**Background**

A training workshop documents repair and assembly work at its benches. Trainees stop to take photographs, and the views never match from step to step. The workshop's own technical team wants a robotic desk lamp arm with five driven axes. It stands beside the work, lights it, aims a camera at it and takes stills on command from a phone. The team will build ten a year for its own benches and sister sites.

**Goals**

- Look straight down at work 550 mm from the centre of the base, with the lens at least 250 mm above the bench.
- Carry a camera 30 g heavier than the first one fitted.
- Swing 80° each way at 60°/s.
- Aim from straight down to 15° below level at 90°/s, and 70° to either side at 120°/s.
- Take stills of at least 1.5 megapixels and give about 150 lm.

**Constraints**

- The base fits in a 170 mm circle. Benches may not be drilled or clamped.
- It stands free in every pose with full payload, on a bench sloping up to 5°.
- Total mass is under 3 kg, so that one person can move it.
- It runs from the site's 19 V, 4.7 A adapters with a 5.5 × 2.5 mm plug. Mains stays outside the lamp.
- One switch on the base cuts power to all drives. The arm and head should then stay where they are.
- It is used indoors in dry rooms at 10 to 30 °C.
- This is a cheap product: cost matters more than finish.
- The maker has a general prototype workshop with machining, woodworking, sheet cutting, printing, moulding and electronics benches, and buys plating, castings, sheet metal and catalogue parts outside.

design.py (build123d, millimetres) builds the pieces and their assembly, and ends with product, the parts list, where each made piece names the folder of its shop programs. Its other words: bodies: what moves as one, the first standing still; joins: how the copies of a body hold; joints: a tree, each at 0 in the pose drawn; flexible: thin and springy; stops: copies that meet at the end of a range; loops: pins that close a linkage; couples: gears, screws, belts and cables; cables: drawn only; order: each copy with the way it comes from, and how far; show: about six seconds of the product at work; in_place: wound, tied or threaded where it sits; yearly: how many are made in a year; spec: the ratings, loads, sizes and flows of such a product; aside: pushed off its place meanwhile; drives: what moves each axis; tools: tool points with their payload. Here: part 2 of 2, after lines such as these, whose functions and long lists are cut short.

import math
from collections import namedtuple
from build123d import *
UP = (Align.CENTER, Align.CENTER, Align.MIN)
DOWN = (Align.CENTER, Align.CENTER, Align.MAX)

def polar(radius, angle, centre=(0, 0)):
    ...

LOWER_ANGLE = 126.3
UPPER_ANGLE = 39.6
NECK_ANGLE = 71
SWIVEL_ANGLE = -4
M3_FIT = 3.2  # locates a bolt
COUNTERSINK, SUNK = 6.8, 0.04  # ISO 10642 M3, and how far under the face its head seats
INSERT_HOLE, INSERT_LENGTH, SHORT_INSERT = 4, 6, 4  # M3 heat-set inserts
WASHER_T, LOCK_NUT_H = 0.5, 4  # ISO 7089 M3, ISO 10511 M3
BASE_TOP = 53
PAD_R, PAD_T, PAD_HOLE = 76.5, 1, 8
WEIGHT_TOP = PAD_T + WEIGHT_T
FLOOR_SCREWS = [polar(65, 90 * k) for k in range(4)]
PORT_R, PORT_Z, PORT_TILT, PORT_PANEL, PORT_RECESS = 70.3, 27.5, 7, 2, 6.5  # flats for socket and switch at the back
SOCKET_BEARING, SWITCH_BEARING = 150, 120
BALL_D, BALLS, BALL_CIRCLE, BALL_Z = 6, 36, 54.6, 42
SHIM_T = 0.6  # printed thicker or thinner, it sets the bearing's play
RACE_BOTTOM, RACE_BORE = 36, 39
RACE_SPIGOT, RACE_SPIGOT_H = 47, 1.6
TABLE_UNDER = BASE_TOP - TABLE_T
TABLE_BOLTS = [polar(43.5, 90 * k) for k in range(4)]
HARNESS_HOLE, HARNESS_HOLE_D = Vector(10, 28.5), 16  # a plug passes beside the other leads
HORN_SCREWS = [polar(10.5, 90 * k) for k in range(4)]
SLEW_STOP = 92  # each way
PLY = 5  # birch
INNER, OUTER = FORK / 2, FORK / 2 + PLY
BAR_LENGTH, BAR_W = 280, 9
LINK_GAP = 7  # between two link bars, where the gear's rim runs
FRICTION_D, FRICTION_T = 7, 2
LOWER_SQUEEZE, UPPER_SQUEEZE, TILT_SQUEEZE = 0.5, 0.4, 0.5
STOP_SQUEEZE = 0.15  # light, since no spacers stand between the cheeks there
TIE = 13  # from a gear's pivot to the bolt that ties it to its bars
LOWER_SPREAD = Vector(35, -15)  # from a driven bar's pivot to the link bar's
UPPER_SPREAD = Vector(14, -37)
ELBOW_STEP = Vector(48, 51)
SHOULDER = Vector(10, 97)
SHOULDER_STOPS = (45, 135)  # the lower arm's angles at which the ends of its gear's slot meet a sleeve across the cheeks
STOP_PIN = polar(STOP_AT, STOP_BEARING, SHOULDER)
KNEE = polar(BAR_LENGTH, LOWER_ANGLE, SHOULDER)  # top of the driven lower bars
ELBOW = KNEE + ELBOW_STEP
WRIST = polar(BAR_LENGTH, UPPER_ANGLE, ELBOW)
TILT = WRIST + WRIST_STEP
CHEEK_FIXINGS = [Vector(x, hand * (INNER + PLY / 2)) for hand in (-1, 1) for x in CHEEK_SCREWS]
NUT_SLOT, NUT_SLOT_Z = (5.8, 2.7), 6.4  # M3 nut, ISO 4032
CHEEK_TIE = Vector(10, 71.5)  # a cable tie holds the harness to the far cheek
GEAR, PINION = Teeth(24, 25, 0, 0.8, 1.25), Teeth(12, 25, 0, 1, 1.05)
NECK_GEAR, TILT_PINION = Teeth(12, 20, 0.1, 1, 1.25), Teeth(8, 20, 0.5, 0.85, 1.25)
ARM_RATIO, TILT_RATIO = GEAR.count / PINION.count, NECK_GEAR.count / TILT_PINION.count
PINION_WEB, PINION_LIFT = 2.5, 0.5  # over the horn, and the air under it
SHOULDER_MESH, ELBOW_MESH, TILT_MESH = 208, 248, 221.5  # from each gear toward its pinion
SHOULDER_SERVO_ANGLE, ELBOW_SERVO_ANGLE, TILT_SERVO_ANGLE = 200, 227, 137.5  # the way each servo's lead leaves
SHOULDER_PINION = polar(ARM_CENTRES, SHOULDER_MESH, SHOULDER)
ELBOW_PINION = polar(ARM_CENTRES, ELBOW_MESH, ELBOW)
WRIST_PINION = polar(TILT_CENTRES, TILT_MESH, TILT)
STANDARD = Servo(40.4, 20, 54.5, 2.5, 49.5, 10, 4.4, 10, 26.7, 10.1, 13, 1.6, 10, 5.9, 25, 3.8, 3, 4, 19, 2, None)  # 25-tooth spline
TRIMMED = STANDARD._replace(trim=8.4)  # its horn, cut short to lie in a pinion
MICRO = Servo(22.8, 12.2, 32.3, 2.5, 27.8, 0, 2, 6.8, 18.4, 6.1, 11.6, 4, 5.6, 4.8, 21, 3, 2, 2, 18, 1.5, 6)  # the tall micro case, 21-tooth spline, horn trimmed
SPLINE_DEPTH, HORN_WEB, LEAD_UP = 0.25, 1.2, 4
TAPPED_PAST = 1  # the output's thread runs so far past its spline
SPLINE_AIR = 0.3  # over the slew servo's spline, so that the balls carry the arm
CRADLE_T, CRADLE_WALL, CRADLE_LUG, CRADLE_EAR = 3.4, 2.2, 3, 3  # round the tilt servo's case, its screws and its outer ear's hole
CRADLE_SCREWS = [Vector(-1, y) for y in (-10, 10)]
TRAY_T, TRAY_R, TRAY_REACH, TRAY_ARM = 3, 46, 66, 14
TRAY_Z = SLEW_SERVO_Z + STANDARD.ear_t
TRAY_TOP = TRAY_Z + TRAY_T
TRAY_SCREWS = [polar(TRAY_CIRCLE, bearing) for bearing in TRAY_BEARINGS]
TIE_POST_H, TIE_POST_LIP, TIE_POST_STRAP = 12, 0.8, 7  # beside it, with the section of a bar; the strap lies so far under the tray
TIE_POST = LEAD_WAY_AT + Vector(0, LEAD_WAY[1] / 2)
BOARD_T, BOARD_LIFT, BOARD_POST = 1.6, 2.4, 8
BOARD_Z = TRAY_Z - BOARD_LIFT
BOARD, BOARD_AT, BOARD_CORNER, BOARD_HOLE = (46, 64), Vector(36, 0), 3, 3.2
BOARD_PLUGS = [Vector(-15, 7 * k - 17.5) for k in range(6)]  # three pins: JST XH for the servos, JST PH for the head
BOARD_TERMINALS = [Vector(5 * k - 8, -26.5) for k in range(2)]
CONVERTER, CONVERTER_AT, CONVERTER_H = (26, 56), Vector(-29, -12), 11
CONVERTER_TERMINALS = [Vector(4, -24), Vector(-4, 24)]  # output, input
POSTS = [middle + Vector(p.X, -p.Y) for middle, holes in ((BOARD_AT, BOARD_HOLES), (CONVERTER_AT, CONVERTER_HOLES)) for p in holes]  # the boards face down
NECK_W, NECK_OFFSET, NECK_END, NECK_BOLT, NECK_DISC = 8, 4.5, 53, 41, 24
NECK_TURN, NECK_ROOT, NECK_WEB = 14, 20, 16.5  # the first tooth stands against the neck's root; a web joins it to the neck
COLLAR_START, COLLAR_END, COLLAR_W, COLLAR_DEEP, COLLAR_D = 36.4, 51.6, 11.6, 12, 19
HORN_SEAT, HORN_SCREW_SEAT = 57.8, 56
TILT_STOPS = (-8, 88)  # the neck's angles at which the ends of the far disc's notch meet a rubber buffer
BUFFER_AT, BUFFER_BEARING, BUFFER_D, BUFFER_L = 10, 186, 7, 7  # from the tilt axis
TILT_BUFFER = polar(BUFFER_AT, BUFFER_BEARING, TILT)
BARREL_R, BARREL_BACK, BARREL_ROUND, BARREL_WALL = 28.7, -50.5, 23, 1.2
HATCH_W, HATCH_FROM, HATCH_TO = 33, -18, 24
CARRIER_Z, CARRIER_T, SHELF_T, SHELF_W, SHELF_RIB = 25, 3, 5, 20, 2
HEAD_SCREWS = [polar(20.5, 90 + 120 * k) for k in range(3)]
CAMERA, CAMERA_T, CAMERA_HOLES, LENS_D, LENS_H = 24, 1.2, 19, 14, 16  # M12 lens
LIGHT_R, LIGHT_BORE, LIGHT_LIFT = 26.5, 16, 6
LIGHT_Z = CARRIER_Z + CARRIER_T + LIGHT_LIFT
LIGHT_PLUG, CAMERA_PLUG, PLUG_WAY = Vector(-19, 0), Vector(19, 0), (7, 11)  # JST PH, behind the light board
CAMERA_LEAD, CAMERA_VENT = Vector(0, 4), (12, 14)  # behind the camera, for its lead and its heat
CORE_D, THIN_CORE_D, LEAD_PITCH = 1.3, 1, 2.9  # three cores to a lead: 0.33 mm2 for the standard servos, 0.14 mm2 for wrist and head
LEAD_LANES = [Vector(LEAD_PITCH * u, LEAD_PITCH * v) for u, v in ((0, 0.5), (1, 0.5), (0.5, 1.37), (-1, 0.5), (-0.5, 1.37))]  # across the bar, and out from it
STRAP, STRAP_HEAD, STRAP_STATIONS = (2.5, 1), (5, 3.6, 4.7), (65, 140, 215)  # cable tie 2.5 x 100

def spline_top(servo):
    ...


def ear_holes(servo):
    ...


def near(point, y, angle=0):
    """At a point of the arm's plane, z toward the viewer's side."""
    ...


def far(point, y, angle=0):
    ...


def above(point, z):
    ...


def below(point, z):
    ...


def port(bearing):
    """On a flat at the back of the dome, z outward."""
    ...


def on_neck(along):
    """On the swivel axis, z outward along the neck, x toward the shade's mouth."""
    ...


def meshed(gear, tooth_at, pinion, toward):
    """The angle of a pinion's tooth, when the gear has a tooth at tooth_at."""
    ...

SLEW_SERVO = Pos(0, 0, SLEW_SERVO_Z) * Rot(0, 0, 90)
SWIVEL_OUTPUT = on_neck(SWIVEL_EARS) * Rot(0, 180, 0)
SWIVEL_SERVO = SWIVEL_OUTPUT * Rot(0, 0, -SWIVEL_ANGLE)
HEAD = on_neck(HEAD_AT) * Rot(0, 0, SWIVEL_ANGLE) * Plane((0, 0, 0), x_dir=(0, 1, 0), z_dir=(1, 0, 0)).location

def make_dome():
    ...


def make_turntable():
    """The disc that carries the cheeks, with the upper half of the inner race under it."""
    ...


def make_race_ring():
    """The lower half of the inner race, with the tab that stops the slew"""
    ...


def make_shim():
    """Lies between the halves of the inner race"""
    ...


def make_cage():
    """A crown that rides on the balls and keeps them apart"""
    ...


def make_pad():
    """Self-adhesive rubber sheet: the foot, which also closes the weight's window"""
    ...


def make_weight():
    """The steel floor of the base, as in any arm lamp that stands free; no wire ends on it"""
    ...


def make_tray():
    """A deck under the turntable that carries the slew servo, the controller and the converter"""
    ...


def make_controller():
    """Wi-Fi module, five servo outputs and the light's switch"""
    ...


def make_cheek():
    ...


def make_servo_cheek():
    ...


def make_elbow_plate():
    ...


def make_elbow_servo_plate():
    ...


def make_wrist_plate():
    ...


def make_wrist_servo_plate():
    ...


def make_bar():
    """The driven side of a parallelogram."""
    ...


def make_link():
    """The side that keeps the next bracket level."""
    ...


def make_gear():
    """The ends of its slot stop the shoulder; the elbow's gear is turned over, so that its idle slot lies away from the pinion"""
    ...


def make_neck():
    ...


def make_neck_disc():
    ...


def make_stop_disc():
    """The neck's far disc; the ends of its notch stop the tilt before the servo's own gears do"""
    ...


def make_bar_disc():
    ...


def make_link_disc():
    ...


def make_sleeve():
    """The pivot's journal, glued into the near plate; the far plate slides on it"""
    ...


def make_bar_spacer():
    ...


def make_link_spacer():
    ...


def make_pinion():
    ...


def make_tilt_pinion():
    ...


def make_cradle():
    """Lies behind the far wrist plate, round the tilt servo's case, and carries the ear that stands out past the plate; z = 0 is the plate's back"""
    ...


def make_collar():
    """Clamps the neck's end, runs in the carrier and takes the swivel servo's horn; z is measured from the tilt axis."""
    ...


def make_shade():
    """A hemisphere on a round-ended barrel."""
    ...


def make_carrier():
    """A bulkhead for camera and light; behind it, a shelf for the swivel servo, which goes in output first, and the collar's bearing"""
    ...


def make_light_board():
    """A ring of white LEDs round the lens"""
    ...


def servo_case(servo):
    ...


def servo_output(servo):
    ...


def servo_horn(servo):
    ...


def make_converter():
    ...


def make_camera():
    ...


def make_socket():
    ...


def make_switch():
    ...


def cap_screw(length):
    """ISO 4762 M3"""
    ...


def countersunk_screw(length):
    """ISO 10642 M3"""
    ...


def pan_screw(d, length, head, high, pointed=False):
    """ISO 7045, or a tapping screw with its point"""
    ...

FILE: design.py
def hex_nut(d, flats, high, collar=0):
    with BuildPart() as nut:
        with BuildSketch():
            RegularPolygon(flats / 2, 6, major_radius=False, rotation=0 if d < 12 else 30)
        extrude(amount=high)
        if collar:  # ISO 10511: the nylon insert
            with Locations((0, 0, high)):
                Cone(flats * 0.47, flats * 0.4, collar, align=UP)
        Hole(d / 2)
    return nut.part


def tube(outside, bore, length, align=UP):
    with BuildPart() as ring:
        Cylinder(outside / 2, length, align=align)
        Hole(bore / 2)
    return ring.part


def make_cable_tie():
    """Drawn round a far bar, or a post or web of its section, and the leads behind it"""
    side, top = BAR_W / 2, Vector(LEAD_LANES[2].X + 1, LEAD_LANES[2].Y + LEAD_PITCH / 2)
    with BuildPart() as tie:
        with BuildSketch(mode=Mode.PRIVATE) as bundle:
            Polygon((-side, -PLY), (side, -PLY), (side, 0.8 * LEAD_PITCH), top, (-top.X, top.Y), (-side, 0.8 * LEAD_PITCH), align=None)
        with BuildSketch():
            offset(bundle.sketch, amount=STRAP[1])
            add(bundle.sketch, mode=Mode.SUBTRACT)
        extrude(amount=STRAP[0] / 2, both=True)
        with Locations((0, -PLY)):
            Box(*STRAP_HEAD, align=(Align.CENTER, Align.MAX, Align.CENTER))
    return tie.part


def make_ball():
    with BuildPart() as ball:
        Sphere(BALL_D / 2)
    return ball.part


# ================================================================ where the repeated pieces go
BAR_PIVOTS = [SHOULDER, KNEE, ELBOW, WRIST, TILT]
LINK_PIVOTS = [SHOULDER + LOWER_SPREAD, KNEE + LOWER_SPREAD, ELBOW + UPPER_SPREAD, WRIST + UPPER_SPREAD]
PIVOTS = BAR_PIVOTS + LINK_PIVOTS + [STOP_PIN]  # the shoulder's stop is built like a pivot, without spacers
SQUEEZES = [*[LOWER_SQUEEZE] * 2, *[UPPER_SQUEEZE] * 2, TILT_SQUEEZE, *[LOWER_SQUEEZE] * 2, *[UPPER_SQUEEZE] * 2, STOP_SQUEEZE]
TIES = [polar(TIE, LOWER_ANGLE, SHOULDER), polar(TIE, UPPER_ANGLE, ELBOW)]
BAR_FACE, LINK_FACE = PLY / 2 + PLY, LINK_GAP / 2 + PLY
ARM_SERVOS = [near(SHOULDER_PINION, INNER, SHOULDER_SERVO_ANGLE), near(ELBOW_PINION, INNER, ELBOW_SERVO_ANGLE)]
ARM_OUTPUTS = [near(SHOULDER_PINION, INNER, meshed(GEAR, LOWER_ANGLE, PINION, SHOULDER_MESH)),
               near(ELBOW_PINION, INNER, meshed(GEAR, UPPER_ANGLE, PINION, ELBOW_MESH))]
TILT_SERVO = near(WRIST_PINION, INNER, TILT_SERVO_ANGLE)
TILT_OUTPUT = near(WRIST_PINION, INNER, meshed(NECK_GEAR, NECK_ANGLE + NECK_TURN, TILT_PINION, TILT_MESH))
STRAPS = [near(root, BAR_FACE, angle) * Plane((along, 0, 0), x_dir=(0, 1, 0), z_dir=(-1, 0, 0)).location
          for root, angle in ((SHOULDER, LOWER_ANGLE), (ELBOW, UPPER_ANGLE)) for along in STRAP_STATIONS]
CHEEK_STRAP, POST_STRAP = Pos(CHEEK_TIE.X, OUTER, CHEEK_TIE.Y), above(TIE_POST, TRAY_Z - TIE_POST_STRAP) * Rot(0, 0, 180)
CONTROLLER_SEAT, CONVERTER_SEAT = below(BOARD_AT, BOARD_Z), below(CONVERTER_AT, BOARD_Z)


def pinion_seat(servo):
    return servo.up + servo.boss_h + PINION_LIFT


def pinion_top(servo):
    return spline_top(servo) + HORN_WEB + PINION_WEB


if __name__ == "__main__":
    ball, sleeve, cable_tie, gear, arm_pinion = make_ball(), make_sleeve(), make_cable_tie(), make_gear(), make_pinion()
    bar, link = make_bar(), make_link()
    bar_disc, link_disc, bar_spacer, link_spacer = make_bar_disc(), make_link_disc(), make_bar_spacer(), make_link_spacer()
    case, output, micro_case, micro_output = servo_case(STANDARD), servo_output(STANDARD), servo_case(MICRO), servo_output(MICRO)
    pivot_bolt, tie_bolt, short_screw = cap_screw(50), cap_screw(20), cap_screw(16)
    long_sunk_screw, sunk_screw = countersunk_screw(20), countersunk_screw(16)
    pinion_horn, micro_horn = servo_horn(TRIMMED), servo_horn(MICRO)
    servo_screw, pinion_screw, tray_screw, board_screw = [pan_screw(3, length, 5.6, 2.4) for length in (14, 8, 8, 6)]
    cradle_screw, micro_servo_screw, micro_spline_screw = [pan_screw(2, length, 4, 1.6) for length in (14, 10, 6)]
    light_screw, small_tapping_screw = pan_screw(2.9, 19, 5.5, 2.4, True), pan_screw(2.2, 6.5, 4.2, 1.8, True)
    nut, lock_nut, small_nut, washer = hex_nut(3, 5.5, 2.4), hex_nut(3, 5.5, 2.4, 1.6), hex_nut(2, 4, 1.6, 0.6), tube(7, 3.2, WASHER_T)
    insert, short_insert, standoff = tube(INSERT_HOLE, 3, INSERT_LENGTH, DOWN), tube(INSERT_HOLE, 3, SHORT_INSERT, DOWN), tube(6, 3.2, LIGHT_LIFT)
    friction_washer = tube(FRICTION_D, M3_FIT, FRICTION_T)
    slew_ears, arm_ears = [SLEW_SERVO * Pos(p) for p in ear_holes(STANDARD)], [seat * Pos(p) for seat in ARM_SERVOS for p in ear_holes(STANDARD)]
    tilt_ear, swivel_ears = TILT_SERVO * Pos(ear_holes(MICRO)[1]), [SWIVEL_SERVO * Pos(p) for p in ear_holes(MICRO)]
    cradle_fixings = [(ear_holes(MICRO)[0], MICRO.ear_t, 30), *[(p, 0, 0) for p in CRADLE_SCREWS]]  # place, height of the head's seat, turn of the nut
    collar_bolt = on_neck(NECK_BOLT) * Rot(90, 0, 0)
    assembly = Compound(children=[
        Location() * make_dome(),  # Dome-1
        *[below(p, WEIGHT_TOP) * insert for p in FLOOR_SCREWS],  # Insert
        *[below(p, TRAY_TOP) * short_insert for p in TRAY_SCREWS],  # Tray insert
        port(SOCKET_BEARING) * make_socket(),  # Socket-1
        port(SOCKET_BEARING) * Pos(0, 0, -PORT_PANEL) * Rot(180, 0, 30) * hex_nut(12, 14, 4.3),  # Socket nut-1
        port(SWITCH_BEARING) * make_switch(),  # Switch-1
        Location() * make_pad(),  # Pad-1
        Pos(0, 0, PAD_T) * make_weight(),  # Weight-1
        Pos(0, 0, TRAY_Z) * make_tray(),  # Tray-1
        *[below(p, PAD_T + SUNK) * long_sunk_screw for p in FLOOR_SCREWS],  # Floor screw
        *[below(p, TRAY_Z) * washer for p in TRAY_SCREWS],  # Tray washer
        *[below(p, TRAY_Z - WASHER_T) * tray_screw for p in TRAY_SCREWS],  # Tray screw
        CONTROLLER_SEAT * make_controller(),  # Controller-1
        CONVERTER_SEAT * make_converter(),  # Converter-1
        *[below(p, BOARD_Z) * short_insert for p in POSTS],  # Board insert
        *[below(p, BOARD_Z - BOARD_T) * board_screw for p in POSTS],  # Board screw
        SLEW_SERVO * case,  # Servo case-1
        SLEW_SERVO * output,  # Servo output-1
        SLEW_SERVO * Pos(0, 0, SPLINE_AIR) * servo_horn(STANDARD),  # Servo horn-1
        *[below(p, TABLE_UNDER - STANDARD.horn_t) * small_tapping_screw for p in HORN_SCREWS],  # Horn screw
        *[ear * Pos(0, 0, STANDARD.ear_t + TRAY_T - SUNK) * sunk_screw for ear in slew_ears],  # Stand screw
        *[ear * below(Vector(), 0) * washer for ear in slew_ears],  # Stand washer
        *[ear * below(Vector(), -WASHER_T) * lock_nut for ear in slew_ears],  # Stand nut
        *[above(polar(BALL_CIRCLE, 360 / BALLS * k), BALL_Z) * ball for k in range(BALLS)],  # Ball
        Pos(0, 0, BALL_Z) * make_cage(),  # Cage-1
        Location() * make_turntable(),  # Turntable-1
        Pos(0, 0, BALL_Z - RACE_SPIGOT_H - SHIM_T) * make_shim(),  # Shim-1
        Location() * make_race_ring(),  # Race ring-1
        *[below(p, RACE_BOTTOM + SUNK) * long_sunk_screw for p in TABLE_BOLTS],  # Race screw
        *[above(p, BASE_TOP) * nut for p in TABLE_BOLTS],  # Nut
        near(Vector(), -INNER) * make_cheek(),  # Cheek-1
        near(Vector(), OUTER) * make_servo_cheek(),  # Servo cheek-1
        *[below(p, TABLE_UNDER + SUNK) * sunk_screw for p in CHEEK_FIXINGS],  # Cheek screw
        *[above(p, BASE_TOP + NUT_SLOT_Z) * Rot(0, 0, 30) * nut for p in CHEEK_FIXINGS],  # Nut
        *[near(SHOULDER, y, LOWER_ANGLE) * bar for y in (-PLY / 2, BAR_FACE)],  # Bar
        *[near(SHOULDER + LOWER_SPREAD, y, LOWER_ANGLE) * link for y in (-LINK_GAP / 2, LINK_FACE)],  # Link
        *[near(ELBOW, y, UPPER_ANGLE) * bar for y in (-PLY / 2, BAR_FACE)],  # Bar
        *[near(ELBOW + UPPER_SPREAD, y, UPPER_ANGLE) * link for y in (-LINK_GAP / 2, LINK_FACE)],  # Link
        near(SHOULDER, PLY / 2, LOWER_ANGLE) * gear,  # Gear-1
        far(ELBOW, -PLY / 2, UPPER_ANGLE) * gear,  # Gear-2
        *[near(p, -BAR_FACE) * tie_bolt for p in TIES],  # Tie bolt
        *[far(p, BAR_FACE) * lock_nut for p in TIES],  # Lock nut
        *[near(p, PLY / 2) * bar_disc for p in (KNEE, WRIST)],  # Bar disc
        *[near(p, LINK_GAP / 2) * link_disc for p in LINK_PIVOTS],  # Link disc
        *[place * cable_tie for place in (*STRAPS, CHEEK_STRAP, POST_STRAP)],  # Cable tie
        near(KNEE, -INNER) * make_elbow_plate(),  # Elbow plate-1
        near(KNEE, OUTER) * make_elbow_servo_plate(),  # Elbow servo plate-1
        near(WRIST, -INNER) * make_wrist_plate(),  # Wrist plate-1
        near(WRIST, OUTER) * make_wrist_servo_plate(),  # Wrist servo plate-1
        *[near(p, -OUTER) * pivot_bolt for p in PIVOTS],  # Pivot bolt
        *[far(p, -OUTER) * sleeve for p in PIVOTS],  # Sleeve
        *[far(p, OUTER - squeeze / 2) * friction_washer for p, squeeze in zip(PIVOTS, SQUEEZES)],  # Friction washer
        *[far(p, OUTER + FRICTION_T - squeeze) * washer for p, squeeze in zip(PIVOTS, SQUEEZES)],  # Washer
        *[far(p, OUTER + FRICTION_T - squeeze + WASHER_T) * lock_nut for p, squeeze in zip(PIVOTS, SQUEEZES)],  # Lock nut
        *[near(p, -BAR_FACE) * bar_spacer for p in BAR_PIVOTS],  # Near bar spacer
        *[near(p, -LINK_FACE) * link_spacer for p in LINK_PIVOTS],  # Near link spacer
        *[far(p, BAR_FACE) * bar_spacer for p in BAR_PIVOTS],  # Bar spacer
        *[far(p, LINK_FACE) * link_spacer for p in LINK_PIVOTS],  # Link spacer
        *[seat * case for seat in ARM_SERVOS],  # Servo case
        *[seat * output for seat in ARM_OUTPUTS],  # Servo output
        *[seat * pinion_horn for seat in ARM_OUTPUTS],  # Pinion horn
        *[seat * Pos(0, 0, pinion_seat(STANDARD)) * arm_pinion for seat in ARM_OUTPUTS],  # Pinion
        *[seat * Pos(0, 0, pinion_top(STANDARD)) * pinion_screw for seat in ARM_OUTPUTS],  # Pinion screw
        *[ear * Pos(0, 0, STANDARD.ear_t) * washer for ear in arm_ears],  # Ear washer
        *[ear * Pos(0, 0, STANDARD.ear_t + WASHER_T) * servo_screw for ear in arm_ears],  # Servo screw
        *[ear * below(Vector(), -PLY) * washer for ear in arm_ears],  # Servo washer
        *[ear * below(Vector(), -PLY - WASHER_T) * lock_nut for ear in arm_ears],  # Servo nut
        TILT_SERVO * micro_case,  # Micro servo case-1
        TILT_OUTPUT * micro_output,  # Micro servo output-1
        TILT_OUTPUT * micro_horn,  # Micro servo horn-1
        TILT_OUTPUT * Pos(0, 0, pinion_seat(MICRO)) * make_tilt_pinion(),  # Tilt pinion-1
        TILT_OUTPUT * Pos(0, 0, pinion_top(MICRO)) * micro_spline_screw,  # Micro spline screw-1
        tilt_ear * Pos(0, 0, MICRO.ear_t) * micro_servo_screw,  # Micro servo screw-1
        tilt_ear * below(Vector(), -PLY) * Rot(0, 0, 30) * small_nut,  # Small nut-1
        TILT_SERVO * Pos(0, 0, -PLY) * make_cradle(),  # Cradle-1
        *[TILT_SERVO * above(p, z) * cradle_screw for p, z, turn in cradle_fixings],  # Cradle screw
        *[TILT_SERVO * below(p, -PLY - CRADLE_T) * Rot(0, 0, turn) * small_nut for p, z, turn in cradle_fixings],  # Cradle nut
        far(TILT_BUFFER, OUTER) * short_screw,  # Buffer screw-1
        near(TILT_BUFFER, INNER) * lock_nut,  # Buffer nut-1
        near(TILT_BUFFER, INNER - LOCK_NUT_H) * tube(BUFFER_D, 3, BUFFER_L),  # Buffer-1
        near(TILT, PLY / 2, NECK_ANGLE) * make_neck(),  # Neck-1
        near(TILT, -PLY / 2) * make_neck_disc(),  # Neck disc-1
        near(TILT, BAR_FACE, NECK_ANGLE) * make_stop_disc(),  # Stop disc-1
        on_neck(0) * make_collar(),  # Collar-1
        collar_bolt * Pos(0, 0, COLLAR_DEEP / 2) * short_screw,  # Short screw-1
        collar_bolt * below(Vector(), -COLLAR_DEEP / 2) * lock_nut,  # Collar nut-1
        SWIVEL_SERVO * micro_case,  # Micro servo case-2
        SWIVEL_OUTPUT * micro_output,  # Micro servo output-2
        SWIVEL_OUTPUT * micro_horn,  # Micro servo horn-2
        on_neck(HORN_SCREW_SEAT) * Rot(180, 0, 0) * micro_spline_screw,  # Micro spline screw-2
        *[ear * below(Vector(), 0) * micro_servo_screw for ear in swivel_ears],  # Micro servo screw
        *[ear * Pos(0, 0, MICRO.ear_t + SHELF_T) * Rot(0, 0, 30) * small_nut for ear in swivel_ears],  # Small nut
        HEAD * make_shade(),  # Shade-1
        HEAD * make_carrier(),  # Carrier-1
        HEAD * Pos(0, 0, CARRIER_Z + CARRIER_T) * make_camera(),  # Camera-1
        *[HEAD * Pos(0, 0, CARRIER_Z + CARRIER_T + CAMERA_T) * p * small_tapping_screw for p in GridLocations(CAMERA_HOLES, CAMERA_HOLES, 2, 2)],  # Camera screw
        *[HEAD * above(p, CARRIER_Z + CARRIER_T) * standoff for p in HEAD_SCREWS],  # Standoff
        HEAD * Pos(0, 0, LIGHT_Z) * make_light_board(),  # Light board-1
        *[HEAD * above(p, LIGHT_Z + BOARD_T) * light_screw for p in HEAD_SCREWS],  # Light screw
    ])


# ================================================================ product
def copies(name, *numbers):
    return [f"{name}-{n}" for n in numbers]


def made(name, material, finish, like=None):
    return {name: {"folder": (like or name).lower().replace(" ", "_"), "material": material, "finish": finish}}


def at(point, y=0):
    return [point.X, y, point.Y]


def hinge(name, on, moves, point, **more):
    return {"name": name, "type": "hinge", "on": on, "moves": moves, "at": at(point), "axis": [0, -1, 0], **more}


def put(way, travel, *names):
    return {"put": [n for item in names for n in ([item] if isinstance(item, str) else item)], "from": list(way), "travel": travel}


def first(*names):
    return {"put": list(names)}


def z_of(place):
    return Plane(place).z_dir


def spline_thread(servo):
    return [{"male": False, "d": servo.screw, "pitch": {3: 0.5, 2: 0.4}[servo.screw], "from": [0, 0, spline_top(servo)], "to": [0, 0, spline_top(servo) - servo.spline_h - TAPPED_PAST]}]


def pivot_parts(*numbers):
    """Bolt, sleeve, washers, nut and both spacers of these pivots, counted as in PIVOTS."""
    return [name for n in numbers for name in (f"Pivot bolt-{n}", f"Sleeve-{n}", f"Friction washer-{n}", f"Washer-{n}", f"Lock nut-{n + len(TIES)}", *spacers(NEAR, n), *spacers(FAR, n))]


def ears(name, n):
    """One for each ear hole of an arm's servo: 1 shoulder, 2 elbow."""
    return copies(name, *range(4 * n - 3, 4 * n + 1))


def servo_fixings(n):
    return [copy for name in ("Ear washer", "Servo screw", "Servo washer", "Servo nut") for copy in ears(name, n)]


def cable_ties(n):
    return copies("Cable tie", *[(n - 1) * len(STRAP_STATIONS) + k + 1 for k in range(len(STRAP_STATIONS))])


def spacers(side, *numbers):
    bar_name, link_name = ("Near bar spacer", "Near link spacer") if side == NEAR else ("Bar spacer", "Link spacer")
    return [f"{bar_name}-{n}" if n <= len(BAR_PIVOTS) else f"{link_name}-{n - len(BAR_PIVOTS)}" for n in numbers if n <= len(BAR_PIVOTS + LINK_PIVOTS)]


TOP, BOTTOM, NEAR, FAR = (0, 0, 1), (0, 0, -1), (0, -1, 0), (0, 1, 0)
NECK_WAY, MOUTH_WAY, TILT_LEAD_WAY = z_of(on_neck(0)), z_of(HEAD), Plane(TILT_SERVO).x_dir
BLUE, WOOD, BLACK_STEEL = "#1f4fb4 plastic", "plywood", "blackened steel"
SERVO = "hobby servo standard 60 g, digital, 270 deg, 2 N m"
MICRO_SERVO = "hobby servo micro 14 g, tall case, digital, metal gears, 180 deg, 0.34 N m at 6 V, 1 A"
SOCKET = "panel socket with nut for a 5.5 x 2.5 DC plug, M12 x 1, two tags, 24 V 5 A"
SERVO_STALL, MICRO_STALL = 1.75, 0.34  # N m at 6 V
STEADY, MESH_EFFICIENCY = 1 / 3, 0.9  # a servo holds a third of its stall torque for good
NEAR_PLATES = {"Cheek-1": (1, 6, 10), "Elbow plate-1": (2, 3, 7, 8), "Wrist plate-1": (4, 5, 9)}  # and their pivots


def drive(joint, by, stall, speed, ratio=1):
    peak = stall * ratio * (MESH_EFFICIENCY if ratio > 1 else 1)
    return {"joint": joint, "by": by, "rated": round(peak * STEADY, 2), "peak": round(peak, 2), "speed": speed, "brake": False}


# Weight and payload ask 0.75 N m of the shoulder, 0.59 of the elbow and 0.11 of the tilt, at worst. Without power, the pivots' friction and the drag of the servos' gears
# (0.3 N m at the joint) just keep the arm where it is, and the tilt's friction just keeps the head. Lifting against that friction asks 1.2 N m of the shoulder for a second or two, 0.95 of the elbow and 0.22 of the tilt.
# The speeds are the controller's, reached in half a second, so that the base neither slips nor rocks; at switch-on it sends no pulse but that of the last pose.
DRIVES = [
    drive("slew", ["Servo case-1", "Servo output-1"], SERVO_STALL, 60),
    drive("shoulder", ["Servo case-2", "Servo output-2"], SERVO_STALL, 30, ARM_RATIO),
    drive("elbow", ["Servo case-3", "Servo output-3"], SERVO_STALL, 40, ARM_RATIO),
    drive("tilt", ["Micro servo case-1", "Micro servo output-1"], MICRO_STALL, 90, TILT_RATIO),
    drive("swivel", ["Micro servo case-2", "Micro servo output-2"], MICRO_STALL, 120),
]


def arm_packs(arm, n):
    """The geared bars and the links, each glued up on two waxed pins; they go onto the sleeves together, with the gear's rim between the links."""
    return [
        {"group": f"{arm} bars", "steps": [
            first(f"Bar-{2 * n - 1}"), put(FAR, 10, f"Gear-{n}", f"Bar disc-{n}"), put(FAR, 10, f"Bar-{2 * n}"), put(NEAR, 25, f"Tie bolt-{n}"), put(FAR, 8, f"Lock nut-{n}")]},
        {"group": f"{arm} links", "steps": [first(f"Link-{2 * n - 1}"), put(FAR, 10, copies("Link disc", 2 * n - 1, 2 * n)), put(FAR, 10, f"Link-{2 * n}")]},
        put(FAR, 40, f"@{arm} bars", f"@{arm} links")]


def pinned_plate(group, plate):
    """A near plate lies on the bench; its sleeves are glued in until they meet the bench, and each pivot's takes a spacer."""
    return {"group": group, "steps": [first(plate), put(FAR, 10, copies("Sleeve", *NEAR_PLATES[plate])), put(FAR, 40, spacers(NEAR, *NEAR_PLATES[plate]))]}


def servo_plate(group, plate, n):
    """A far plate with its servo and pinion."""
    return {"group": group, "steps": [
        first(plate), put(NEAR, 35, f"Servo case-{n + 1}", f"Servo output-{n + 1}"), put(NEAR, 15, ears("Ear washer", n)), put(NEAR, 20, ears("Servo screw", n)),
        put(FAR, 25, ears("Servo washer", n)), put(FAR, 25, ears("Servo nut", n)),
        put(NEAR, 10, f"Pinion horn-{n}"), put(NEAR, 10, f"Pinion-{n}"), put(NEAR, 12, f"Pinion screw-{n}")]}


def close_pivots(group, plate):
    numbers = NEAR_PLATES[plate]
    return [put(FAR, 20, spacers(FAR, *numbers)), put(FAR, 35, "@" + group), put(NEAR, 55, copies("Pivot bolt", *numbers)),
            put(FAR, 15, copies("Friction washer", *numbers)), put(FAR, 15, copies("Washer", *numbers)), put(FAR, 15, copies("Lock nut", *[n + len(TIES) for n in numbers]))]


LOWER, UPPER = near(SHOULDER, 0, LOWER_ANGLE), near(ELBOW, 0, UPPER_ANGLE)
ELBOW_EDGE = near(KNEE, 0, math.degrees(math.atan2(ELBOW_STEP.Y, ELBOW_STEP.X)))
PLUG_H = 7  # JST XH
HEAD_LEADS = 3  # the first leads are thin, and go on to wrist and head
# The slack for the slew is a loop that rolls on the tray, between the servo's case and the race ring's bore; it is tied at both ends
LOOP_CIRCLE, LOOP_BEARING, LOOP_RADII = 27, 145, (7.7, 10.3)  # the bend's centre; the radii of the thin and of the thick leads
LOOP_AT = polar(LOOP_CIRCLE, LOOP_BEARING)
SERVO_CORES = ("#5a2e1a plastic", "red plastic", "#e8751a plastic")  # ground, plus, signal


def via(body, place, point, direction):
    frame = Plane(place)
    spot = frame.from_local_coords(point)
    return [body, spot, (frame.from_local_coords(Vector(point) + Vector(direction)) - spot).normalized()]


def wire(finish, d, *through):
    return {"d": d, "finish": finish, "through": list(through)}


def lead(*through, cores=SERVO_CORES, d=CORE_D):
    """Cores that lie side by side round one path."""
    last, strands = through[0][2], [[] for _ in cores]
    side = Plane((0, 0, 0), z_dir=last).x_dir
    for body, spot, way in through:
        if last.cross(way).length > 0.001:
            side = side.rotate(Axis((0, 0, 0), last.cross(way)), last.get_angle(way))
        last = way
        for k, strand in enumerate(strands):
            strand.append([body, spot + side.rotate(Axis((0, 0, 0), way), 360 / len(cores) * k) * d * 0.6, way])
    return [wire(finish, d, *strand) for finish, strand in zip(cores, strands)]


def into_servo(body, seat, servo):
    return via(body, seat, (servo.nose - 1.5, 0, LEAD_UP - servo.down), (-1, 0, 0))


def from_plug(n):
    return via("base", CONTROLLER_SEAT * above(BOARD_PLUGS[n], BOARD_T + PLUG_H), (0, 0, 0), TOP)

def in_tie(body, strap, n, along):
    return via(body, strap, (LEAD_LANES[n].X, LEAD_LANES[n].Y, along), TOP)


def through_table(n):
    """From a plug through the weight's window, up the post, round the loop, and through the turntable to the tie on the far cheek."""
    thick = n >= HEAD_LEADS
    radius, stack = LOOP_RADII[thick], LEAD_PITCH * (n - HEAD_LEADS + 0.5) if thick else 2.3 * THIN_CORE_D * (n + 0.5)
    level, strand = Pos(0, 0, TRAY_TOP + stack), HARNESS_HOLE + LEAD_LANES[n]
    return [from_plug(n), via("base", Location(), (14 - LEAD_LANES[n].Y / 2, 22.5 + LEAD_LANES[n].X, 11 - LEAD_LANES[n].Y), (-1, 0.3, 0)),
            in_tie("base", POST_STRAP, n, -3), in_tie("base", POST_STRAP, n, TIE_POST_STRAP),
            *[via("base", level, polar(radius, LOOP_BEARING + turn, LOOP_AT), polar(1, LOOP_BEARING + turn - 90)) for turn in (175, 90, 0)],
            via("turret", level, polar(LOOP_CIRCLE + radius, 105), polar(1, 15)),
            via("turret", above(strand, TABLE_UNDER + 2), (0, 0, 0), TOP), in_tie("turret", CHEEK_STRAP, n, -2), in_tie("turret", CHEEK_STRAP, n, 2)]


def behind(body, arm, n, along, rise=0, out=0, way=(1, 0, 0)):
    """In lane n behind a far bar, or lifted off it to clear a plate."""
    return via(body, arm, (along, LEAD_LANES[n].X + rise, -BAR_FACE - LEAD_LANES[n].Y - out), way)


def in_ties(body, arm, n):
    return [behind(body, arm, n, along) for along in (STRAP_STATIONS[0] - 3, STRAP_STATIONS[-1] + 3)]


def up_the_arm(n):
    """Plugs 0 to 3: behind the far cheek and along the lower arm; the first three go on round the elbow to the wrist."""
    u, v = LEAD_LANES[n].X, LEAD_LANES[n].Y
    lower = [*through_table(n), via("turret", near(SHOULDER, 0), (8 + u, -2, -31 - v), (-0.3, 1, -0.2)),
             behind("lower arm", LOWER, n, 28, 4, 19, (3, 0, 1)), *in_ties("lower arm", LOWER, n)]
    return lower if n == 3 else [
        *lower, behind("lower arm", LOWER, n, BAR_LENGTH - 24, 4, 18, (3, 0, -1)),
        *[via("elbow bracket", ELBOW_EDGE, (along, 2 + u, -33 - v), (1, 0, 0)) for along in (20, 50)],
        behind("upper arm", UPPER, n, 24, 12, 18, (3, -0.8, 1)), *in_ties("upper arm", UPPER, n), behind("upper arm", UPPER, n, BAR_LENGTH - 24, 4, 21, (3, 0, -1))]


def into_head(n):
    """Over the wrist, up behind the neck, in at the hatch and round the back of the barrel, which holds the slack for tilt and swivel."""
    u = LEAD_PITCH * (n - 0.5)
    return [via("wrist bracket", near(WRIST, 0), (22, 1 + u, -33), (1, 0.2, 0)), via("neck", on_neck(22), (-12 - u, 21, 0), (0, -0.4, 1)),
            via("head", HEAD, (12 - 1.2 * u, -BARREL_R, HATCH_FROM + 4), (-0.1, 1, -0.15)),
            via("head", HEAD, (4 - 2 * u, -4, -39), (-0.2, 1, -0.2)), via("head", HEAD, (-3 * u - 3, 13, -30), (-0.2, 0, 1))]


def terminal(n, hand):
    """A screw terminal of the converter: 0 output, 1 input."""
    face = 2 * n - 1
    return via("base", CONVERTER_SEAT * above(CONVERTER_TERMINALS[n], BOARD_T + 4), (2.5 * hand, 3.75 * face, 0), (0, -1, 0))


def tag(bearing, across, depth, way):
    return via("base", port(bearing), (across, 0, -depth), (0, 0, way))


RED, BLACK = "red plastic", "black plastic"
#   19 V 4.7 A: an outside adapter, the socket, the rocker switch (the stop: it cuts every drive), the converter's input; 0.75 mm2 wire, 3.4 A at most.
#   6 V 12 A: the converter, 1.5 mm2 wire, the controller's terminal J1, a 10 A fuse and 1000 uF; with all five servos stalled the lamp takes 9.5 A.
#   5.2 V 0.6 A: from 6 V through a diode on the controller, for the camera and the LEDs.  3.3 V 0.3 A: its regulator, for the Wi-Fi module.
# Each servo holds its own driver and potentiometer, and takes ground, 6 V and a 50 Hz pulse by one lead. Each lead has a resettable fuse of its own, which carries
# the working current and trips on a stall: 1.1 A (trips at 2) for the 2.3 A of a standard servo, 0.5 A (trips at 0.8 in the warm base) for the 1 A of a micro servo.
#   J2 swivel, J3 head (ground, 5.2 V, LED return; a smaller plug, which fits no servo's socket), J4 tilt, J5 elbow, J6 shoulder, J7 slew. The camera plugs into the light board.
# The servos' leads are lengthened and end in keyed JST plugs; splices, plugs and push-on receptacles aren't drawn
CABLES = [
    *lead(*up_the_arm(0), *into_head(0), into_servo("head", SWIVEL_SERVO, MICRO), d=THIN_CORE_D),
    *lead(*up_the_arm(1), *into_head(1), via("head", HEAD, (LIGHT_PLUG.X, 0, 8), TOP), via("head", HEAD * above(LIGHT_PLUG, LIGHT_Z), (0, 0, 0), TOP), d=THIN_CORE_D),
    *lead(*up_the_arm(2), via("wrist bracket", TILT_SERVO, (24, 0, -22), (-1, -0.3, 0)), into_servo("wrist bracket", TILT_SERVO, MICRO), d=THIN_CORE_D),
    *lead(*up_the_arm(3), behind("lower arm", LOWER, 3, BAR_LENGTH - 24, 0, 20, (3, 0, -1)), via("elbow bracket", near(KNEE, 0), (0, -2, -40), (0, 0, -1)),
         via("elbow bracket", near(KNEE, 0), (15, -22, -46), (1, 0, 0.2)), into_servo("elbow bracket", ARM_SERVOS[1], STANDARD)),
    *lead(*through_table(4), via("turret", Location(), (8.5, 34, 82), (0, 1, -0.2)), via("turret", Location(), (-6, 43, 68), (-1, 0, -0.6)),
         via("turret", Location(), (-32, 39, 57), (-1, -0.1, 0)), via("turret", ARM_SERVOS[0], (21, 8, -22.7), (0, -1, 0)), into_servo("turret", ARM_SERVOS[0], STANDARD)),
    *lead(from_plug(5), via("base", Location(), (23, -6, 4), (0, 1, 0)), via("base", Location(), (21, 16, 4), (-0.5, 1, 0)),
         via("base", Location(), (7, 25, 4), (-1, 0, 0)), into_servo("base", SLEW_SERVO, STANDARD)),
    *lead(via("head", HEAD * above(CAMERA_PLUG, LIGHT_Z), (0, 0, 0), BOTTOM), via("head", HEAD * above(CAMERA_PLUG, CARRIER_Z - 2), (0, 0, 0), BOTTOM),
         via("head", HEAD, (12, 3, CARRIER_Z - 7), (-1, 0.2, 0.1)), via("head", HEAD * above(CAMERA_LEAD, CARRIER_Z + CARRIER_T), (0, 0, 0), TOP), cores=(RED, BLACK), d=THIN_CORE_D),
    wire(RED, 1.8, tag(SOCKET_BEARING, 0, 18.5, -1), via("base", Location(), (-33, 28, 22), (0.6, 1, 0)), tag(SWITCH_BEARING, 7, 20, 1)),
    *[wire(finish, 1.8, start, *bend, via("base", Location(), (-46 - hand, 6, 19.5), (0, -1, 0)), via("base", Location(), (-46 - hand, -40, 21), (0, -1, 0)),
           via("base", Location(), (-39 + hand, -48 - 2 * hand, 24), (1, 0, 0)), terminal(1, hand))
      for finish, hand, start, bend in ((RED, 1, tag(SWITCH_BEARING, 0, 20, -1), [via("base", Location(), (-33, 23, 18), (-1, -0.8, 0))]),
                                        (BLACK, -1, tag(SOCKET_BEARING, 4, 18.5, -1), []))],
    *[wire(finish, 2.4, terminal(0, -hand), via("base", Location(), (2, 44 + 2 * hand, 24), (1, 0, 0)),
           via("base", CONTROLLER_SEAT * above(BOARD_TERMINALS[hand > 0], BOARD_T + 4), (0, -4.5, 0), (0, 1, 0))) for finish, hand in ((RED, -1), (BLACK, 1))],
]

product = {
    "name": "Documentation Assistant Lamp",
    "yearly": 10,
    "pieces": {
        **made("Dome", "PLA", BLUE), **made("Turntable", "PLA", BLUE), **made("Race ring", "PLA", BLUE), **made("Shim", "PLA", BLUE), **made("Cage", "PLA", "white plastic"),
        **made("Tray", "PETG", BLUE),  # converter and controller warm it past what PLA bears
        **made("Collar", "PLA", BLUE), **made("Cradle", "PLA", "black plastic"),
        **made("Shade", "ABS", BLUE), **made("Carrier", "ABS", "black plastic"),  # light and camera warm them past what PLA bears
        **made("Bar spacer", "PLA", BLUE), **made("Link spacer", "PLA", BLUE), **made("Link disc", "PLA", "black plastic"),
        **made("Near bar spacer", "PLA", "black plastic", "Bar spacer"), **made("Near link spacer", "PLA", "black plastic", "Link spacer"),
        **made("Pinion", "resin", "white plastic"), **made("Tilt pinion", "resin", "white plastic"),
        **made("Pad", "rubber EPDM", "black rubber"), **made("Weight", "mild steel S235", "zinc steel"), **made("Sleeve", "brass C360", "brass"),
        **made("Controller", "FR4", "green plastic"), **made("Light board", "FR4", "white plastic"),
        **{k: v for name in ("Cheek", "Servo cheek", "Elbow plate", "Elbow servo plate", "Wrist plate", "Wrist servo plate", "Bar", "Link",
                             "Gear", "Neck", "Neck disc", "Stop disc", "Bar disc") for k, v in made(name, "plywood", WOOD).items()},
        "Servo case": {"bought": SERVO, "material": "pa6, glass-filled", "finish": "black plastic", "grams": 58.8},
        "Servo output": {"bought": SERVO, "material": "brass", "finish": "brass", "grams": 1.2, "threads": spline_thread(STANDARD)},
        "Servo horn": {"bought": "cross horn for a 25-tooth spline, 38 across, with a hole in each arm", "material": "pom", "finish": "white plastic", "grams": 1.2},
        "Pinion horn": {"bought": "cross horn for a 25-tooth spline, trimmed to 17 across", "material": "pom", "finish": "white plastic", "grams": 0.6},
        "Micro servo case": {"bought": MICRO_SERVO, "material": "pa6, glass-filled", "finish": "black plastic", "grams": 13.2},
        "Micro servo output": {"bought": MICRO_SERVO, "material": "brass", "finish": "brass", "grams": 0.6, "threads": spline_thread(MICRO)},
        "Micro servo horn": {"bought": "double horn for a 21-tooth spline, trimmed to 12 across", "material": "pom", "finish": "white plastic", "grams": 0.2},
        "Converter": {"bought": "DC-DC step-down converter module, 9 to 24 V in, 6 V 12 A out", "material": "FR4", "finish": "dark grey plastic", "grams": 28},
        "Camera": {"bought": "Wi-Fi camera module 24 x 24, 1600 x 1200 pixels, M12 lens, 5 V 1 W", "material": "FR4", "finish": "black plastic", "grams": 9},
        "Socket": {"bought": SOCKET, "material": "pa6, glass-filled", "finish": "black plastic", "grams": 2.6,
                   "threads": [{"male": True, "d": 12, "pitch": 1, "from": [0, 0, -14], "to": [0, 0, 0]}]},
        "Socket nut": {"bought": SOCKET, "material": "brass", "finish": "nickel", "grams": 2.1,
                       "threads": [{"male": False, "d": 12, "pitch": 1, "from": [0, 0, 0], "to": [0, 0, 4.3]}]},
        "Switch": {"bought": "rectangular rocker switch 21 x 15, cut-out 19.2 x 13, 1-pole, 10 A", "material": "pa66", "finish": "black plastic", "grams": 4},
        "Standoff": {"bought": "round spacer M3 x 6, bore 3.2, outside 6, nylon", "material": "pa6", "finish": "white plastic", "grams": 0.14},
        "Cable tie": {"bought": "cable tie 2.5 x 100, natural nylon, 80 N", "material": "pa66", "finish": "#e6dfcc plastic", "grams": 0.2, "flexible": True},
        "Friction washer": {"bought": "rubber washer M3, 3.2 x 7 x 2, EPDM 70 Shore A", "material": "rubber EPDM", "finish": "black rubber", "grams": 0.07},
        "Buffer": {"bought": "rubber spacer M3, 3 x 7 x 7, EPDM 60 Shore A", "material": "rubber EPDM", "finish": "black rubber", "grams": 0.26},
        "Ball": {"bought": "BALL 6"}, "Insert": {"bought": "INSERT M3x6"}, **{name: {"bought": "INSERT M3x4"} for name in ("Board insert", "Tray insert")},
        "Pivot bolt": {"bought": "ISO4762 M3x50", "finish": BLACK_STEEL}, "Tie bolt": {"bought": "ISO4762 M3x20", "finish": BLACK_STEEL},
        **{name: {"bought": "ISO4762 M3x16", "finish": BLACK_STEEL} for name in ("Short screw", "Buffer screw")},
        **{name: {"bought": "ISO10642 M3x20", "finish": BLACK_STEEL} for name in ("Race screw", "Floor screw")},
        **{name: {"bought": "ISO10642 M3x16", "finish": BLACK_STEEL} for name in ("Cheek screw", "Stand screw")},
        "Servo screw": {"bought": "ISO7045 M3x14"}, "Tray screw": {"bought": "ISO7045 M3x8"}, "Board screw": {"bought": "ISO7045 M3x6"},
        "Micro servo screw": {"bought": "ISO7045 M2x10"}, "Cradle screw": {"bought": "ISO7045 M2x14"},
        **{name: {"bought": "TAPPING 2.2x6.5"} for name in ("Camera screw", "Horn screw")}, "Light screw": {"bought": "TAPPING 2.9x19"},
        # the screws in the servos' outputs, and the plain nuts, are set with thread locker; the slew's spline has no screw and slides in its horn, so that the balls carry the arm
        "Pinion screw": {"bought": "ISO7045 M3x8"}, "Micro spline screw": {"bought": "ISO7045 M2x6"}, "Nut": {"bought": "ISO4032 M3"},
        **{name: {"bought": "ISO10511 M3"} for name in ("Lock nut", "Servo nut", "Stand nut", "Collar nut", "Buffer nut")},
        **{name: {"bought": "ISO10511 M2"} for name in ("Small nut", "Cradle nut")},
        **{name: {"bought": "ISO7089 M3"} for name in ("Washer", "Tray washer", "Stand washer", "Ear washer", "Servo washer")},
    },
    "bodies": {
        "base": ["Dome-1"],
        "turret": ["Turntable-1", "Race ring-1", "Shim-1", "Cheek-1", "Servo cheek-1", "Servo output-1", "Servo horn-1", "Servo case-2", "Cable tie-7", *pivot_parts(1, 6, 10),
                   *copies("Race screw", 1, 2, 3, 4), *copies("Cheek screw", 1, 2, 3, 4), *copies("Horn screw", 1, 2, 3, 4), *copies("Nut", *range(1, 9)), *servo_fixings(1)],
        "shoulder pinion": ["Servo output-2", "Pinion horn-1", "Pinion-1", "Pinion screw-1"],
        "lower arm": ["Bar-1", "Bar-2", "Gear-1", "Bar disc-1", "Tie bolt-1", "Lock nut-1", *cable_ties(1)],
        "lower link": ["Link-1", "Link-2", "Link disc-1", "Link disc-2"],
        "elbow bracket": ["Elbow plate-1", "Elbow servo plate-1", "Servo case-3", *pivot_parts(2, 3, 7, 8), *servo_fixings(2)],
        "elbow pinion": ["Servo output-3", "Pinion horn-2", "Pinion-2", "Pinion screw-2"],
        "upper arm": ["Bar-3", "Bar-4", "Gear-2", "Bar disc-2", "Tie bolt-2", "Lock nut-2", *cable_ties(2)],
        "upper link": ["Link-3", "Link-4", "Link disc-3", "Link disc-4"],
        "wrist bracket": ["Wrist plate-1", "Wrist servo plate-1", "Micro servo case-1", "Micro servo screw-1", "Small nut-1", *pivot_parts(4, 5, 9),
                          "Cradle-1", *copies("Cradle screw", 1, 2, 3), *copies("Cradle nut", 1, 2, 3), "Buffer screw-1", "Buffer nut-1", "Buffer-1"],
        "tilt pinion": ["Micro servo output-1", "Micro servo horn-1", "Tilt pinion-1", "Micro spline screw-1"],
        "neck": ["Neck-1", "Neck disc-1", "Stop disc-1", "Collar-1", "Short screw-1", "Collar nut-1", "Micro servo output-2", "Micro servo horn-2", "Micro spline screw-2"],
        "head": ["Shade-1", "Carrier-1", "Camera-1", "Light board-1", "Micro servo case-2", *copies("Micro servo screw", 2, 3), *copies("Small nut", 2, 3),
                 *copies("Camera screw", 1, 2, 3, 4), *copies("Standoff", 1, 2, 3), *copies("Light screw", 1, 2, 3)],
    },
    "joins": [
        # the knurled inserts are melted in, not pressed cold
        *[[name, "Dome-1", "press"] for name in copies("Insert", 1, 2, 3, 4) + copies("Tray insert", 1, 2, 3)],
        *[[name, "Tray-1", "press"] for name in copies("Board insert", *range(1, len(POSTS) + 1))],
        ["Switch-1", "Dome-1", "snap"],
        ["Pad-1", "Weight-1", "glue"],
        *[[name, plate, "glue"] for plate, numbers in NEAR_PLATES.items() for name in copies("Sleeve", *numbers)],
        *[[f"Bar-{n}", f"{between}-{(n + 1) // 2}", "glue"] for n in range(1, 5) for between in ("Gear", "Bar disc")],
        *[[f"Link-{n}", f"Link disc-{(n - 1) // 2 * 2 + end}", "glue"] for n in range(1, 5) for end in (1, 2)],
        *[[name, "Neck-1", "glue"] for name in ("Neck disc-1", "Stop disc-1")],
        *[[name, f"Bar-{2 * n}", "tie"] for n in (1, 2) for name in cable_ties(n)], ["Cable tie-7", "Servo cheek-1", "tie"], ["Cable tie-8", "Tray-1", "tie"],
    ],
    "joints": [
        {"name": "slew", "type": "hinge", "on": "base", "moves": "turret", "at": [0, 0, BALL_Z], "axis": [0, 0, 1], "range": [-SLEW_STOP, SLEW_STOP]},
        hinge("shoulder", "turret", "lower arm", SHOULDER, range=[stop - LOWER_ANGLE for stop in SHOULDER_STOPS], holds_by=["Bar spacer-1", "Bar-2"]),
        hinge("shoulder pinion", "turret", "shoulder pinion", SHOULDER_PINION),
        hinge("lower link", "turret", "lower link", SHOULDER + LOWER_SPREAD),
        hinge("elbow level", "lower arm", "elbow bracket", KNEE),
        hinge("elbow", "elbow bracket", "upper arm", ELBOW, range=[-20 - UPPER_ANGLE, 60 - UPPER_ANGLE], holds_by=["Bar spacer-3", "Bar-4"]),
        hinge("elbow pinion", "elbow bracket", "elbow pinion", ELBOW_PINION),
        hinge("upper link", "elbow bracket", "upper link", ELBOW + UPPER_SPREAD),
        hinge("wrist level", "upper arm", "wrist bracket", WRIST),
        hinge("tilt", "wrist bracket", "neck", TILT, range=[stop - NECK_ANGLE for stop in TILT_STOPS]),
        hinge("tilt pinion", "wrist bracket", "tilt pinion", WRIST_PINION),
        {"name": "swivel", "type": "hinge", "on": "neck", "moves": "head", "at": on_neck(HORN_SEAT + HORN_WEB + MICRO.spline_h).position, "axis": NECK_WAY, "range": [-80 - SWIVEL_ANGLE, 80 - SWIVEL_ANGLE]},
    ],
    "stops": [
        *[{"joint": "slew", "at": hand * SLEW_STOP, "between": ["Race ring-1", "Dome-1"]} for hand in (-1, 1)],
        *[{"joint": "tilt", "at": stop - NECK_ANGLE, "between": ["Stop disc-1", "Buffer-1"]} for stop in TILT_STOPS],
        *[{"joint": "shoulder", "at": stop - LOWER_ANGLE, "between": ["Gear-1", "Sleeve-10"]} for stop in SHOULDER_STOPS],
    ],
    "loops": [
        {"between": ["lower link", "elbow bracket"], "at": at(KNEE + LOWER_SPREAD), "axis": [0, -1, 0]},
        {"between": ["upper link", "wrist bracket"], "at": at(WRIST + UPPER_SPREAD), "axis": [0, -1, 0]},
    ],
    "couples": [
        {"follows": "shoulder pinion", "drive": "shoulder", "ratio": -ARM_RATIO, "between": ["Pinion-1", "Gear-1"]},
        {"follows": "elbow pinion", "drive": "elbow", "ratio": -ARM_RATIO, "between": ["Pinion-2", "Gear-2"]},
        {"follows": "tilt pinion", "drive": "tilt", "ratio": -TILT_RATIO, "between": ["Tilt pinion-1", "Neck-1"]},
    ],
    "drives": DRIVES,
    "tools": [{"on": "Camera-1", "at": (HEAD * Pos(0, 0, CARRIER_Z + CARRIER_T + LENS_H)).position, "payload_kg": 0.03}],
    "cables": CABLES,
    "order": [
        # The bearing is built upside down: turntable and cage lie on the bench, and the dome stands round them on a ring of card 1.5 thick. They form a trough that is open upward:
        # each ball rolls into its pocket of the cage and lies there until the race ring draws the turntable home.
        first("Dome-1"), put(BOTTOM, 20, copies("Insert", 1, 2, 3, 4)), put(BOTTOM, 40, copies("Tray insert", 1, 2, 3)), put(TOP, 20, "Cage-1", "Turntable-1"),
        *[{"put": [f"Ball-{k + 1}"], "path": [list(polar(-1.7, 360 / BALLS * k) + Vector(0, 0, -1)), [0, 0, -45]], "aside": {"Turntable-1": [0, 0, 1.5]}} for k in range(BALLS)],
        put(BOTTOM, 45, "Shim-1"), put(BOTTOM, 45, "Race ring-1"), put(BOTTOM, 60, copies("Race screw", 1, 2, 3, 4)), put(TOP, 8, copies("Nut", 1, 2, 3, 4)),
        put(BOTTOM, 50, "Servo horn-1"), put(BOTTOM, 55, copies("Horn screw", 1, 2, 3, 4)),
        {"group": "shoulder", "steps": [
            *pinned_plate("shoulder pins", "Cheek-1")["steps"], *arm_packs("lower", 1),
            servo_plate("shoulder drive", "Servo cheek-1", 1), *close_pivots("shoulder drive", "Cheek-1"),
            put(NEAR, 10, copies("Nut", 5, 6)), put(FAR, 10, copies("Nut", 7, 8))]},
        put(TOP, 20, "@shoulder"), put(BOTTOM, 65, copies("Cheek screw", 1, 2, 3, 4)),
        pinned_plate("elbow pins", "Elbow plate-1"), put(NEAR, 40, "@elbow pins"), *arm_packs("upper", 2),
        servo_plate("elbow drive", "Elbow servo plate-1", 2), *close_pivots("elbow drive", "Elbow plate-1"),
        pinned_plate("wrist pins", "Wrist plate-1"), put(NEAR, 40, "@wrist pins"),
        {"group": "neck", "steps": [first("Neck disc-1"), put(FAR, 10, "Neck-1"), put(FAR, 10, "Stop disc-1")]}, put(FAR, 35, "@neck"),
        {"group": "tilt drive", "steps": [
            first("Wrist servo plate-1"), put(FAR, 20, "Buffer screw-1"), put(NEAR, 15, "Buffer nut-1"), put(NEAR, 10, "Buffer-1"),
            put(-TILT_LEAD_WAY, 25, "Micro servo case-1", "Micro servo output-1"), put(NEAR, 20, "Micro servo screw-1"), put(FAR, 18, "Small nut-1"),
            put(-TILT_LEAD_WAY, 35, "Cradle-1"), put(NEAR, 25, copies("Cradle screw", 1, 2, 3)), put(FAR, 15, copies("Cradle nut", 1, 2, 3)),
            put(NEAR, 10, "Micro servo horn-1"), put(NEAR, 10, "Tilt pinion-1"), put(NEAR, 10, "Micro spline screw-1")]},
        *close_pivots("tilt drive", "Wrist plate-1"),
        {"group": "head", "steps": [
            {"group": "head core", "steps": [
                first("Carrier-1"), put(NECK_WAY, 45, "Micro servo case-2", "Micro servo output-2"), put(-MOUTH_WAY, 15, "Small nut-3"),
                put(NECK_WAY, 40, copies("Micro servo screw", 2, 3)), put(-NECK_WAY, 20, "Small nut-2"), put(MOUTH_WAY, 10, "Camera-1"), put(MOUTH_WAY, 25, copies("Camera screw", 1, 2, 3, 4))]},
            first("Shade-1"), put(MOUTH_WAY, 110, "@head core"),
            put(MOUTH_WAY, 70, copies("Standoff", 1, 2, 3)), put(MOUTH_WAY, 70, "Light board-1"), put(MOUTH_WAY, 80, copies("Light screw", 1, 2, 3)),
            put(-NECK_WAY, 20, "Micro servo horn-2"), put(-NECK_WAY, 20, "Collar-1"), put(-NECK_WAY, 30, "Micro spline screw-2")]},
        put(NECK_WAY, 20, "@head"), put(NEAR, 20, "Short screw-1"), put(FAR, 8, "Collar nut-1"),
        put(z_of(port(SOCKET_BEARING)), 25, "Socket-1"), put(-z_of(port(SOCKET_BEARING)), 20, "Socket nut-1"), put(z_of(port(SWITCH_BEARING)), 25, "Switch-1"),
        {"group": "chassis", "steps": [
            first("Tray-1"), put(BOTTOM, 20, copies("Board insert", *range(1, len(POSTS) + 1))), put(BOTTOM, 30, "Servo case-1", "Servo output-1"),
            put(TOP, 20, copies("Stand screw", 1, 2, 3, 4)), put(BOTTOM, 30, copies("Stand washer", 1, 2, 3, 4)), put(BOTTOM, 30, copies("Stand nut", 1, 2, 3, 4)),
            put(BOTTOM, 30, "Controller-1", "Converter-1"), put(BOTTOM, 20, copies("Board screw", *range(1, len(POSTS) + 1)))]},
        put(BOTTOM, 55, "@chassis"), put(BOTTOM, 35, copies("Tray washer", 1, 2, 3)), put(BOTTOM, 45, copies("Tray screw", 1, 2, 3)),
        # every terminal, plug and fuse now faces the open underside, and is wired there
        {"put": cable_ties(1) + cable_ties(2) + copies("Cable tie", 7, 8), "in_place": "tied"},
        put(BOTTOM, 20, "Weight-1"), put(BOTTOM, 25, copies("Floor screw", 1, 2, 3, 4)), put(BOTTOM, 5, "Pad-1"),
    ],
    "show": [
        {"move": {"shoulder": -25, "elbow": -25, "tilt": -55}, "seconds": 1.4},
        {"light": True, "seconds": 0.3},
        {"move": {"slew": -40, "swivel": 30}, "seconds": 1.1},
        {"move": {"slew": 35, "shoulder": -35, "elbow": -45, "tilt": -70, "swivel": -30}, "seconds": 2},
        {"move": {"slew": 0, "shoulder": 0, "elbow": 0, "tilt": 0, "swivel": 0}, "seconds": 1.9},
    ],
    "spec": {
        "grams": 2250,
        "volts": 19,
        "loads": [{"joint": d["joint"], "newton_metres": d["peak"]} for d in DRIVES],  # each servo stalled
    },
}
